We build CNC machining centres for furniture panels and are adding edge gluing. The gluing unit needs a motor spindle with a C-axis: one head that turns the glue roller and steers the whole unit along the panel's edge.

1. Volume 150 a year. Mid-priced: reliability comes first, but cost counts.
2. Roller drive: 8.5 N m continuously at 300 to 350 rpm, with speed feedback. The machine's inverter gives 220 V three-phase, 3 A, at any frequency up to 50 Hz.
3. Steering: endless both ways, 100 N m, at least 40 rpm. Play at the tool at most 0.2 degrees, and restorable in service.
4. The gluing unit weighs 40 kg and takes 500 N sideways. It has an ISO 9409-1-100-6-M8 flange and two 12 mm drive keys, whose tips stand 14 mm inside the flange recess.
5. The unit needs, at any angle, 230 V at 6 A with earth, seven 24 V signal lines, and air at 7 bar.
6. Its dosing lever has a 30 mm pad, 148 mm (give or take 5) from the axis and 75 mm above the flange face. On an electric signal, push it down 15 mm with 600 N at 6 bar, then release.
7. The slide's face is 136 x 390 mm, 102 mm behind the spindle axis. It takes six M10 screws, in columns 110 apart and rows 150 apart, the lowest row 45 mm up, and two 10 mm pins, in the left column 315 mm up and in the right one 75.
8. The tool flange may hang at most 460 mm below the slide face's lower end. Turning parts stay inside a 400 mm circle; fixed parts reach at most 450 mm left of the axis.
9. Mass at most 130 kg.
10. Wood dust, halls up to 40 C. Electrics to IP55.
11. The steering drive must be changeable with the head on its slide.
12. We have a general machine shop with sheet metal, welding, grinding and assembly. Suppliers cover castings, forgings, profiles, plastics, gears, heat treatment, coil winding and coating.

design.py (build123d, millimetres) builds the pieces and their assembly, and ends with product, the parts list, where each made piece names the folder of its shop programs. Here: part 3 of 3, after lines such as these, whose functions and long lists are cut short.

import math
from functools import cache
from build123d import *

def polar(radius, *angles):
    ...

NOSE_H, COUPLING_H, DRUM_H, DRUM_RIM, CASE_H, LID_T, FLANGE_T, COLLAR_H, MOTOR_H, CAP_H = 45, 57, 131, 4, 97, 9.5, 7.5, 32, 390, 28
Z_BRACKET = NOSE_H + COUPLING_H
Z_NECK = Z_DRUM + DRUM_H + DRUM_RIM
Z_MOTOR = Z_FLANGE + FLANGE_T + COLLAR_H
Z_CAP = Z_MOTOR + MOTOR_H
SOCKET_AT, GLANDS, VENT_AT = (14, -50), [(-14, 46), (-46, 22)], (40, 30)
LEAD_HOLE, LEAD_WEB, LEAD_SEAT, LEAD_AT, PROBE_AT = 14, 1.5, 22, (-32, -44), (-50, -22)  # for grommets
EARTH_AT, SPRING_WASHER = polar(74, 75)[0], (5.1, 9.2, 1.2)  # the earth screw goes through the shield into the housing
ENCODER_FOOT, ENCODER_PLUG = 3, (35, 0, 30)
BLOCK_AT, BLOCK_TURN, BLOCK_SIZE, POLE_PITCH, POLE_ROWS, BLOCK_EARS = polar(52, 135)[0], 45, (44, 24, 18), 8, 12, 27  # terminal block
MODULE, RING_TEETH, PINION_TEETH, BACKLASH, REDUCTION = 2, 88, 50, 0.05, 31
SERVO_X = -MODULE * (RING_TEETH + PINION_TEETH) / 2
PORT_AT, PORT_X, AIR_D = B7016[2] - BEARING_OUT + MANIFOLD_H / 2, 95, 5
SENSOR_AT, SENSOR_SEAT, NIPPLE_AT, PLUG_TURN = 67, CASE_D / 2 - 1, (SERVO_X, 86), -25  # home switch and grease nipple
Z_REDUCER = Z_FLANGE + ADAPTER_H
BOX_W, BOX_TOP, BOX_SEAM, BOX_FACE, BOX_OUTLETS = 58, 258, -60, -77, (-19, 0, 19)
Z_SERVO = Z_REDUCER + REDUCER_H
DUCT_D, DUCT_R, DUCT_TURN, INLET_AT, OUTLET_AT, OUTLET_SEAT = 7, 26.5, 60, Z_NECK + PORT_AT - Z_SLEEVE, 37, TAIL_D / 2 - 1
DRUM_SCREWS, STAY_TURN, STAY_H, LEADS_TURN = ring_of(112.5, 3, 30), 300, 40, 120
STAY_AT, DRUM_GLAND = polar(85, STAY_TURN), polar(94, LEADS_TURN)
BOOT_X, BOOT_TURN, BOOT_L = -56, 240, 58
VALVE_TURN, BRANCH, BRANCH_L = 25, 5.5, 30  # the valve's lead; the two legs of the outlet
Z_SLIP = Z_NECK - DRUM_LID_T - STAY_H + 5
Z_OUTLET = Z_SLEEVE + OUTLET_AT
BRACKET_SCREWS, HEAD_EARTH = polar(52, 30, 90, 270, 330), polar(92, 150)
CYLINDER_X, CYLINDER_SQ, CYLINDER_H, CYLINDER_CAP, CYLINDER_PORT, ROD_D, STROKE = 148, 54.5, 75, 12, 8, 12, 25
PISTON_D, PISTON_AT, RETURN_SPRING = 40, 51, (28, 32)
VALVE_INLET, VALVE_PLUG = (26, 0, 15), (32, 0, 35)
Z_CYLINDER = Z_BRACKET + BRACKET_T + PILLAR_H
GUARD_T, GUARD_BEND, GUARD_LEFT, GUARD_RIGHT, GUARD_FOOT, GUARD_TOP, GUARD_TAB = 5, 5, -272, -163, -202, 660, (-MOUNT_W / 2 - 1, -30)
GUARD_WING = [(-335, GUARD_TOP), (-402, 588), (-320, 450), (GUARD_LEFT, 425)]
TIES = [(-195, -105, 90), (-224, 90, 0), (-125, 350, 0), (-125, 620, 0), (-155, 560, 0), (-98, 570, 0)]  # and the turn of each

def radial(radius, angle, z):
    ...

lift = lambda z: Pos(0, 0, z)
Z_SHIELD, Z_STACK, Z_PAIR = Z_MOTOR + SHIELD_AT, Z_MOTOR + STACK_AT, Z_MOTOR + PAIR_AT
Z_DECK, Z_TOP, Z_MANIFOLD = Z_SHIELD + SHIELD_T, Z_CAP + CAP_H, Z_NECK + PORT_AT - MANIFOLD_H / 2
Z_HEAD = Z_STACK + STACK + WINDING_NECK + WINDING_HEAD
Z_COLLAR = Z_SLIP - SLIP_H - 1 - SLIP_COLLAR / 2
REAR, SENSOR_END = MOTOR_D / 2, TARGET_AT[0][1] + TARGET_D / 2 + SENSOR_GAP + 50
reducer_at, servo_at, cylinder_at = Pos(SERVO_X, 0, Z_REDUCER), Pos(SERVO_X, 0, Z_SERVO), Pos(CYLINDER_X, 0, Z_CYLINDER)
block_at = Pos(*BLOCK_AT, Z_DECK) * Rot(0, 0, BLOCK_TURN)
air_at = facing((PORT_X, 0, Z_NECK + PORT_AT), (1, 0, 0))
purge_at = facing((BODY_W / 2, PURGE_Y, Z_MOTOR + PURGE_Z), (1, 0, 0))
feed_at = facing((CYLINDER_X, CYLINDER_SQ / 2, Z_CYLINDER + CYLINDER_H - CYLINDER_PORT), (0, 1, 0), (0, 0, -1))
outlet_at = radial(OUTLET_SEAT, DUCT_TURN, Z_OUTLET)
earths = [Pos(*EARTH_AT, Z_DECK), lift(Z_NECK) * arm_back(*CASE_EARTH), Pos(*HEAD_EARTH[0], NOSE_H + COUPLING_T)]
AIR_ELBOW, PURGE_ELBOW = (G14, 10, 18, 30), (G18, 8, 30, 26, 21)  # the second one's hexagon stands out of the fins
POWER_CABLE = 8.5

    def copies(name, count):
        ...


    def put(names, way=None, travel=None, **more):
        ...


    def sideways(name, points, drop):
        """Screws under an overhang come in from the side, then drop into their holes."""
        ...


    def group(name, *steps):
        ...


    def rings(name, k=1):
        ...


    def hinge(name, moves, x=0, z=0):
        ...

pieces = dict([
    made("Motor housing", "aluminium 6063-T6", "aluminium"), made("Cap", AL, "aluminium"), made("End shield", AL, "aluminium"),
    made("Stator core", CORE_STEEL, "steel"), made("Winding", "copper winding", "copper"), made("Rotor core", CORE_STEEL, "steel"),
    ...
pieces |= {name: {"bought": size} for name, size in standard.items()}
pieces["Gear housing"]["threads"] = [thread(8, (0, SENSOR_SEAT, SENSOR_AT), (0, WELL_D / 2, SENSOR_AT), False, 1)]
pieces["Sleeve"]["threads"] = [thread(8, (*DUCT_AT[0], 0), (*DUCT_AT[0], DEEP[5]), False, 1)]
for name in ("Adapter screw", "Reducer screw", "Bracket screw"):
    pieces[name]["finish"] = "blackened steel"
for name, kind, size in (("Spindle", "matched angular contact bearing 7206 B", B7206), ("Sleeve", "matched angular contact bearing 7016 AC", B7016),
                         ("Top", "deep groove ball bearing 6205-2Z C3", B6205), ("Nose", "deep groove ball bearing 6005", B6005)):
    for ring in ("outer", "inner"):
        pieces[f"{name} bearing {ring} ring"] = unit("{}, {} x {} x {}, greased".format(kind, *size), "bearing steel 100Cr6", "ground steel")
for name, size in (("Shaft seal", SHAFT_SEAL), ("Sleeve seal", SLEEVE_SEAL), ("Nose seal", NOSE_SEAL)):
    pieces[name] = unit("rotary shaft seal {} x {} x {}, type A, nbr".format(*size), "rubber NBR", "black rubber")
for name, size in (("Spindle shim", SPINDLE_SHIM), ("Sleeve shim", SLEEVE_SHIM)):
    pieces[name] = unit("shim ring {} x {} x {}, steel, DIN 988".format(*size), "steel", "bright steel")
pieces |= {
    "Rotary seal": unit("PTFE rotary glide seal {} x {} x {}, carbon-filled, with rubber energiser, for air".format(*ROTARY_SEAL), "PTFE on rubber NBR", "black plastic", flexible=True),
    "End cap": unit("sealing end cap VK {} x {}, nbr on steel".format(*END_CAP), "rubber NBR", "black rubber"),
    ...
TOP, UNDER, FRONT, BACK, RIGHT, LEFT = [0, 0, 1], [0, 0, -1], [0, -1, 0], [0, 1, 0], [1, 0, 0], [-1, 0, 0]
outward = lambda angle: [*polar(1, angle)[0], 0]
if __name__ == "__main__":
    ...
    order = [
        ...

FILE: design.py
        group("coupling", put("Coupling flange-1"), put("Dowel-5", UNDER, 20), put("Earth washer-3", TOP, 15), put("Spring washer-3", TOP, 15), put("Head earth screw-1", TOP, 20)),
        put("@coupling", UNDER, 100), put(copies("Coupling screw", 5), UNDER, 65), put("Support ring-1", UNDER, 50), put(rings("Nose"), UNDER, 50), put("Dog key-1", RIGHT, 15),
        group("nose", put("Nose-1"), put("Nose seal-1", UNDER, 50)),
        put("@nose", UNDER, 55), put(copies("Nose screw", 6), UNDER, 60), put("Drive dog-1", UNDER, 55), put("Dog washer-1", UNDER, 25), put("Dog screw-1", UNDER, 45),
        put("Drum-1", UNDER, 280), *sideways("Drum screw", DRUM_SCREWS, 15),  # over nose and coupling flange
        group("cylinder", put("Cylinder bracket-1"), put(copies("Pillar", 4), TOP, 15),
              put(["Air cylinder-1", "Cylinder rod-1", "Cylinder spring-1"], TOP, 45), put(copies("Cylinder screw", 4), UNDER, 50), put(["Cylinder valve-1", "Vent-2"], BACK, 15),
              put("Rod washer-1", UNDER, 15), put("Presser-1", UNDER, 15), put("Presser screw-1", UNDER, 45)),
        put("@cylinder", RIGHT, 180),
        *[put(f"Bracket screw-{k + 1}", path=[[0, 0, 21], [0.6 * x, 0.6 * y, 0], [0, 0, -20], [x, y, 0]]) for k, (x, y) in enumerate(BRACKET_SCREWS)],  # under the drum's rim
        put("Splash plate-1", path=[[5, 0, 0], [0, 0, -60]]), put(copies("Splash screw", 2), RIGHT, 15),
        group("guard", put("Rear guard-1"), put("Blanking plug-1", FRONT, 20)),
        put("@guard", BACK, 60), put(copies("Guard screw", 6), BACK, 25),
        put(["Rating plate-1", "Warning label-1", *copies("Warning triangle", 2)], FRONT, 20)]

    def spot(place, x=0, y=0, z=0):
        return list((place * Pos(x, y, z)).position)

    def end(on, by, at, out, **more):
        return {"on": on, "by": by, "at": list(at), "out": out, **more}

    def onward(x, y, z, out=UNDER, **more):
        return {"by": "open", "at": [x, y, z], "out": out, **more}

    def poles(row, **numbers):
        pins = {net: spot(block_at, k * POLE_PITCH, row * POLE_ROWS / 2, BLOCK_SIZE[2]) for net, k in numbers.items()}
        return end("Terminal block-1", "spring", [sum(c) / len(pins) for c in zip(*pins.values())], TOP, pins=pins)

    def tie(k, d):
        x, z, turn = TIES[k]
        return {"tie": "Rear guard-1", "at": [x, REAR - d / 2 - 0.3, Z_MOTOR + z], "along": RIGHT if turn else TOP, "after": "Guard screw-1"}

    def gland(name, at, z, **more):
        return {"by": name, "at": [*at, z], "along": TOP, **more}

    def line(name, kind, d, a, b, run, holds=None, **more):
        """One cable or hose from end to end."""
        return {"name": name, "ends": {"a": a, "b": b}, "holds": holds or {}, "runs": [["a", *run, "b"]], "cables": [{"kind": kind, "d": d, "from": "a", "to": "b", **more}]}

    PHASES, TRACKS, Z_OUT = {"U": "black", "V": "brown", "W": "grey"}, ("+15V", "0V", "A", "An", "B", "Bn", "Z", "Zn"), Z_MOTOR + GUARD_TOP
    MOTOR_CORES = [[net, net, net, colour, 2.6] for net, colour in PHASES.items()] + [["PE", "PE", "PE", "green-yellow", 0]]
    # Signal rings: the glue pot's Pt100 and its temperature limit, 24 V, a valve on the gluing unit, and the cylinder's valve
    SIGNALS = {net: [net, net, net, colour, amps] for net, colour, amps in (
        ("PT1", "white", 0.01), ("PT2", "yellow", 0.01), ("LIM1", "grey", 0.05), ("LIM2", "pink", 0.05), ("+24V", "brown", 0.3), ("0V", "blue", 0.5), ("Y1", "green", 0.1), ("Y2", "red", 0.1))}
    rotor_lead = lambda at, out: end("Slip ring rotor-1", "lead", at, out)
    servo_outlet = lambda k: end("Servo motor-1", "lead", spot(servo_at, BOX_OUTLETS[k], BOX_SEAM + 12, BOX_TOP + 6), TOP)
    # Open ends go on to the gluing unit, or to the machine: inverter and servo drive with their fuses and overload trips, thermistor relay,
    # temperature controller, limit contactor, 8 A fuse and 30 mA breaker for the 230 V heater, air at 7 bar at most, purge regulator at 0.3 bar
    # All that passes the cap lies in a loop under it, and lets it rise 150
    harnesses = [
        {"name": "Winding leads", "after": "Terminal screw-1",
         "ends": {"coil": end("Winding-1", "lead", (*LEAD_AT, Z_HEAD), TOP, row=RIGHT, pitch=3), "block": poles(-1, U=0, V=1, W=2)},
         "runs": [{"via": ["coil", 190, [*LEAD_AT, Z_DECK + 20], [-42, 0, Z_DECK + 55], "block"], "cover": "white sleeve"}],
         "wires": [[net, f"coil.{net}", f"block.{net}", f"0.75 mm2 {colour} PTFE 600 V", 2.6] for net, colour in PHASES.items()]},
        {"name": "Probe leads", "after": "Terminal screw-1",
         "ends": {"probe": end("Thermistor-1", "lead", (*PROBE_AT, Z_HEAD + 3), TOP, row=BACK, pitch=2), "block": poles(-1, T1=-2, T2=-1)},
         "runs": [{"via": ["probe", 135, [*PROBE_AT, Z_DECK + 15], [-52, 0, Z_DECK + 42], "block"], "cover": "twisted"}],
         "wires": [[net, f"probe.{net}", f"block.{net}", "AWG24 white PTFE", 0.01] for net in ("T1", "T2")]},
        {"name": "Motor supply", "after": "Earth screw-1",
         "ends": {"inverter": onward(-60, 60, Z_OUT), "jacket": {"by": "strip", "at": [*GLANDS[0], Z_TOP - 20], "along": TOP}, "block": poles(1, U=0, V=1, W=2),
                  "earth": end("Earth screw-1", "ring M5", (*EARTH_AT, Z_DECK), [0.7, -1, 0], row=TOP)},
         "holds": {"gland": gland("Power gland-1", GLANDS[0], Z_TOP + 13, after="@cap"), "clamp": gland("Power gland-1", GLANDS[0], Z_TOP - 2, after="@cap"),
                   "fork": {"at": [12, 64, Z_CAP - 12], "along": RIGHT}},
         "runs": [{"via": ["inverter", 245, "gland"], "cover": "conduit 14"}, ["gland", 15, "clamp", 18, "jacket"],
                  {"via": ["jacket", 175, [0, 44, Z_DECK + 45], [35, 35, Z_DECK + 30], [60, 30, Z_DECK + 42], [48, 52, Z_DECK + 60], "fork"], "cover": "sleeve"},
                  ["fork", 90, "block"], ["fork", 125, "earth"]],
         "cables": [{"kind": "4x1.5 screened cable", "d": POWER_CABLE, "from": "inverter", "to": "jacket", "cores": MOTOR_CORES}],
         "wires": [[net, f"jacket.{net}", f"block.{net}", f"1.5 mm2 {colour} flex 600 V", 2.6] for net, colour in PHASES.items()]
         + [["PE", "jacket.PE", "earth.1", "1.5 mm2 green-yellow flex"]]},
        {"name": "Probe line", "after": "Earth screw-1",
         "ends": {"relay": onward(-88, 45, Z_OUT), "block": poles(1, T1=-2, T2=-1)},
         "holds": {"gland": gland("Probe gland-1", GLANDS[1], Z_TOP + 13, after="@cap")},
         "runs": [{"via": ["relay", 245, "gland"], "cover": "conduit 10"},
                  {"via": ["gland", 260, [-45, -10, Z_CAP], [-30, -50, Z_CAP], [-55, -45, Z_CAP - 15], [-68, 0, Z_CAP - 15], "block"], "cover": "twisted"}],
         "wires": [[net, f"relay.{net}", f"block.{net}", "0.5 mm2 white flex", 0.01] for net in ("T1", "T2")]},
        {"name": "Encoder leads", "after": "Encoder set screw-1",  # soldered to the socket on the bench, and plugged into the encoder
         "ends": {"encoder": end("Encoder-1", "Micro-Fit 2x4", spot(lift(Z_DECK), *ENCODER_PLUG), RIGHT, row=BACK),
                  "socket": end("Encoder socket-1", "solder", (*SOCKET_AT, Z_TOP - 4), UNDER, row=RIGHT, pitch=1.4)},
         "runs": [{"via": ["encoder", 240, [65, -20, Z_DECK + 25], [35, -58, Z_DECK + 12], [0, -60, Z_DECK + 22], [20, -45, Z_DECK + 45], "socket"], "cover": "sleeve"}],
         "wires": [[net, f"encoder.{k + 1}", f"socket.{k + 1}", "AWG26 grey", 0.04] for k, net in enumerate(TRACKS)]},
        line("Encoder cable", "8x0.14 screened encoder cable", 8, end("Encoder socket-1", "M23", (*SOCKET_AT, Z_TOP + 114), TOP, drawn="Encoder plug-1"),
             onward(0, -45, Z_OUT), [135], amps=0.04),
        {"name": "Servo cables",
         "ends": {"power": servo_outlet(0), "feedback": servo_outlet(1), "probe": servo_outlet(2), "drive": onward(TIES[4][0], REAR - 12, Z_OUT)},
         "holds": {"tie": tie(4, 17)},
         "runs": [["power", 280, "tie"], ["feedback", 280, "tie"], ["probe", 295, "tie"], ["tie", 101, "drive"]],
         "cables": [{"kind": "4x1 screened orange servo cable", "d": 9, "from": "power", "to": "drive",
                     "cores": [[net, net, net, colour, 4] for net, colour in PHASES.items()] + [["PE", "PE", "PE", "green-yellow", 0]]},
                    {"kind": "8x0.25 screened orange feedback cable", "d": 8, "from": "feedback", "to": "drive", "amps": 0.2},
                    {"kind": "2x0.5 screened orange cable", "d": 7, "from": "probe", "to": "drive", "cores": [[net, net, net, "white", 0.01] for net in ("T1", "T2")]}]},
        {"name": "Head supply", "after": "Slip ring set screw-2",
         "ends": {"cabinet": onward(TIES[3][0], REAR - 10, Z_OUT + 20), "switch": end("Home switch-1", "M8 3", (0, SENSOR_END, Z_NECK + SENSOR_AT), BACK, row=RIGHT),
                  "rings": end("Slip ring terminals-1", "spring", (*DRUM_GLAND[0], Z_SLIP), TOP, row=outward(LEADS_TURN + 90), pitch=3.5),
                  "earth": end("Case earth screw-1", "ring M5", spot(earths[1]), [-1, 0, -0.3], row=BACK)},
         "holds": {**{f"tie{k}": tie(k, 19.2) for k in range(4)}, "gland": gland("Drum gland-1", DRUM_GLAND[0], Z_NECK + 8)},
         "runs": [{"via": ["cabinet", 61, "tie3", 280, "tie2", 295, "tie1", 250, "tie0"], "cover": "conduit 14"},
                  ["tie0", 250, [-100, 130, Z_NECK + 55], "switch"], ["tie0", 175, "gland", 53, "rings"], ["tie0", 90, "earth"]],
         "wires": [["PE", "cabinet.7", "earth.1", "2.5 mm2 green-yellow flex"]],
         "cables": [{"kind": "3x0.25 sensor cable", "d": 4.4, "from": "cabinet", "to": "switch", "cores": [["+24V", "1", "1", "brown", 0.02], ["0V", "2", "3", "blue", 0.02], ["HOME", "3", "4", "black", 0.01]]},
                    {"kind": "3x0.75 cable", "d": 6.2, "from": "cabinet", "to": "rings", "cores": [["L", "4", "1", "brown", 6], ["N", "5", "2", "blue", 6], ["PE", "6", "3", "green-yellow", 0]]},
                    {"kind": "8x0.25 screened cable", "d": 6.2, "from": "cabinet", "to": "rings", "cores": list(SIGNALS.values())}]},
        line("Heater line", "3x1.5 red silicone cable", 11, rotor_lead(spot(Pos(BOOT_X, 0, 0) * radial(BOOT_L, BOOT_TURN, Z_OUTLET)), outward(BOOT_TURN)),
             onward(-140, -85, 5, TOP, body="head"), [165],
             cores=[["L", "1", "1", "brown", 6], ["N", "2", "2", "blue", 6], ["PE", "3", "3", "green-yellow", 0]]),
        line("Signal line", "7x0.25 screened cable", 6, rotor_lead((BOOT_X - 10, 0, Z_OUTLET - 2), LEFT), onward(-135, 10, 5, TOP, body="head"), [165], cores=list(SIGNALS.values())[:-1]),
        line("Valve line", "2x0.25 cable", 4, rotor_lead((*polar(50, VALVE_TURN)[0], Z_COLLAR), outward(VALVE_TURN)), end("Cylinder valve-1", "M8 3", spot(feed_at, *VALVE_PLUG), UNDER, row=RIGHT),
             [165, [*polar(100, VALVE_TURN)[0], Z_OUTLET - 5], [*polar(140, VALVE_TURN)[0], Z_BRACKET - 2]], cores=[["Y2", "Y2", "4", "black", 0.1], ["0V", "0V", "3", "blue", 0.1]]),

        {"name": "Head earth", "after": "Coupling screw-1",
         "ends": {"ring": rotor_lead((BOOT_X, 10, Z_OUTLET - 2), BACK), "earth": end("Head earth screw-1", "ring M5", spot(earths[2]), outward(240), row=TOP)},
         "runs": [["ring", 125, [-70, 40, Z_BRACKET], [-92, 5, NOSE_H + 35], "earth"]], "wires": [["PE", "ring.3", "earth.1", "1.5 mm2 green-yellow flex"]]},
        line("Air hose", "black PU hose 10x7", 10, end("Air elbow-1", "fitting", spot(air_at, AIR_ELBOW[3], 0, AIR_ELBOW[2]), TOP), onward(152, 0, Z_MOTOR + 172, [-0.2, 0, -1]), [270]),
        line("Purge hose", "blue PU hose 8x6", 8, end("Purge elbow-1", "fitting", spot(purge_at, PURGE_ELBOW[3], 0, PURGE_ELBOW[2]), TOP), onward(TIES[5][0], REAR - 5, Z_OUT),
             [425, [90, 70, Z_CAP + 30], [-40, 82, Z_TOP + 50], "tie", 93], {"tie": tie(5, 8)}),
        line("Cylinder hose", "black PU hose 6x4", 6, end("Outlet fitting-1", "fitting", spot(outlet_at, 0, BRANCH, BRANCH_L), outward(DUCT_TURN)),
             end("Cylinder valve-1", "fitting", spot(feed_at, *VALVE_INLET), UNDER), [170, [75, 82, Z_OUTLET - 2], [130, 68, Z_OUTLET]]),
        line("Unit hose", "black PU hose 6x4", 6, end("Outlet fitting-1", "fitting", spot(outlet_at, 0, -BRANCH, BRANCH_L), outward(DUCT_TURN)),
             onward(55, 118, 5, TOP, body="head"), [160])]

    RATIO = REDUCTION * RING_TEETH / PINION_TEETH
    LOCKED = [("Dog screw", 1, "Shaft"), ("Pinion screw", 7, "Reducer output"), ("Gear screw", 6, "Sleeve"), ("Coupling screw", 5, "Sleeve"),
              ("Slip ring set screw", 2, "Slip ring rotor"), ("Nose screw", 6, "Coupling flange"), ("Bracket screw", 4, "Coupling flange"),
              ("Splash screw", 2, "Coupling flange"), ("Cylinder screw", 4, "Air cylinder"), ("Presser screw", 1, "Cylinder rod"),
              ("Stator screw", 2, "Motor housing"), ("Duct plug", 1, "Sleeve"), ("Grease plug", 1, "Gear housing")]
    product = {
        "name": "Motor spindle with C-axis", "yearly": 150, "pieces": pieces, "order": order, "harnesses": harnesses,
        "stands": False, "mounted": ["Motor housing-1"], "part_of": "CNC machining centre with an edge-gluing unit",  # whose fence guards the head
        "bodies": {
            "frame": ["Motor housing-1"],
            "spindle": ["Shaft-1", "Rotor core-1", "Rotor cage-1", "Rotor key-1", *copies("Spindle bearing inner ring", 2), "Shaft lock nut-1", "Top bearing inner ring-1",
                        "Encoder hollow shaft-1", "Encoder set screw-1", "Support ring-1", "Nose bearing inner ring-1", "Dog key-1", "Drive dog-1", "Dog washer-1", "Dog screw-1"],
            "servo rotor": ["Servo shaft-1", "Reducer hub-1", "Hub screw-1"],
            "pinion": ["Reducer output-1", "Pinion-1", *copies("Pinion screw", 7)],
            "head": ["Sleeve-1", "Duct plug-1", "Ring gear-1", *copies("Gear screw", 6), *copies("Dowel", 2), "Home target-1", *copies("Sleeve bearing inner ring", 2),
                     "Bearing spacer-1", *copies("Sleeve O-ring", 2), "Dowel-5", "Head earth screw-1", "Earth washer-3", "Spring washer-3",
                     "Seal spacer-1", "Sleeve lock nut-1", "Slip ring rotor-1", *copies("Slip ring set screw", 2), "Outlet fitting-1", "Coupling flange-1",
                     *copies("Coupling screw", 5), "Cylinder bracket-1", *copies("Bracket screw", 4), *copies("Pillar", 4), *copies("Cylinder screw", 4),
                     "Air cylinder-1", "Cylinder spring-1", "Cylinder valve-1", "Vent-2", "Splash plate-1", *copies("Splash screw", 2), "Nose-1", "Nose seal-1", *copies("Nose screw", 6),
                     "Nose bearing outer ring-1"],
            "presser": ["Cylinder rod-1", "Rod washer-1", "Presser-1", "Presser screw-1"]},
        "joins": [
            ["Stator core-1", "Motor housing-1", "press"], ["Rotor core-1", "Shaft-1", "press"],  # both shrunk
            ["Winding-1", "Stator core-1", "glue"], ["Thermistor-1", "Winding-1", "glue"],  # wedged, laced and varnished
            ["Rotor cage-1", "Rotor core-1", "overmould"],  # cast in
            ["Top bearing inner ring-1", "Shaft-1", "press"],
            *[[f"{name} bearing inner ring-{k}", seat, "press"] for name, seat in (("Spindle", "Shaft-1"), ("Sleeve", "Sleeve-1")) for k in (1, 2)],
            ["Shaft seal-1", "Retainer-1", "press"], ["Sleeve seal-1", "Drum lid-1", "press"], ["Nose seal-1", "Nose-1", "press"], ["End cap-1", "Gear housing-1", "press"],
            # lip seals, end cap, m6 dowels and the spring pin are sold oversize, and drawn as fitted
            ["Dowel-1", "Sleeve-1", "press"], ["Dowel-2", "Sleeve-1", "press"], ["Dowel-3", "Gear housing-1", "press"], ["Dowel-4", "Gear housing-1", "press"],
            ["Dowel-5", "Coupling flange-1", "press"], ["Home target-1", "Ring gear-1", "press"], ["Reducer hub-1", "Servo shaft-1", "clamp"],
            # threadlocker, which also seals; the frame's fixing screws get it too, and the gear housing's joints liquid sealant
            *[[screw, f"{host}-1", "glue"] for name, count, host in LOCKED for screw in copies(name, count)],
            *[[label, "Motor housing-1", "glue"] for label in ("Rating plate-1", "Warning label-1", "Warning triangle-1")], ["Warning triangle-2", "Servo motor-1", "glue"]],
        "joints": [
            hinge("spindle", "spindle", z=Z_PAIR), hinge("servo", "servo rotor", SERVO_X, Z_SERVO), hinge("pinion", "pinion", SERVO_X, Z_REDUCER), hinge("C-axis", "head", z=Z_MANIFOLD),
            {"name": "press", "type": "slide", "on": "head", "moves": "presser", "at": [CYLINDER_X, 0, Z_CYLINDER], "axis": UNDER, "range": [0, STROKE]}],
        "stops": [{"joint": "press", "at": at, "between": ["Cylinder rod-1", "Air cylinder-1"]} for at in (0, STROKE)],
        "springs": [{"copy": "Cylinder spring-1", "from": ["head", spot(cylinder_at, z=CYLINDER_CAP)], "to": ["presser", spot(cylinder_at, z=PISTON_AT)]}],
        "couples": [
            {"follows": "pinion", "drive": "servo", "ratio": 1 / REDUCTION, "between": ["Reducer output-1", "Reducer hub-1"]},  # by planet gears that aren't drawn
            {"follows": "C-axis", "drive": "pinion", "ratio": -PINION_TEETH / RING_TEETH, "between": ["Ring gear-1", "Pinion-1"]}],
        "show": [{"move": {"spindle": 720, "press": STROKE}, "seconds": 1}, {"move": {"spindle": 2880, "servo": 360 * RATIO}, "seconds": 4, "steady": True},
                 {"move": {"spindle": 3600, "press": 0}, "seconds": 1}],
        "tolerances": {"together": [["Gear housing", "Gear lid"]]},  # the lid is centred on the empty housing, and both dowel holes are reamed through the pair
        "carries": [{"on": ["Nose-1"], "newtons": 400}],
        "spec": {
            "volts": 220, "watts": 320, "ip": 55,  # of the spindle motor, watts at its shaft; the slip ring in the open drum is IP54
            "grams": 113000,
            "mates": [["Nose-1", "robot flange 100"], ["Gear housing-1", "G1/4 port", spot(air_at), RIGHT], ["Motor housing-1", "G1/8 port"]],
            "work": [{"drive": "servo", "by": "motor", "out": "C-axis", "travel": round(360 / RATIO, 1), "newtons": 100000, "rated": 2400}],  # degrees a turn of the servo; N mm
            "loads": [{"on": "Nose-1", "newtons": 500, "way": RIGHT}, {"on": "Rear guard-1", "newtons": 150, "way": BACK, "at": [-385, REAR, Z_MOTOR + GUARD_WING[1][1]]},
                      {"joint": "spindle", "newton_metres": 9.5}, {"joint": "C-axis", "newton_metres": 100},
                      {"in": "Gear housing-1", "bar": 7}],  # only its port, the manifold and the sleeve's duct hold pressure
            "flows": [{"of": "air", "bar": 7, "in": [PORT_X - 10, 0, Z_NECK + PORT_AT], "out": spot(outlet_at, z=10), "bore": 3}]},
    }
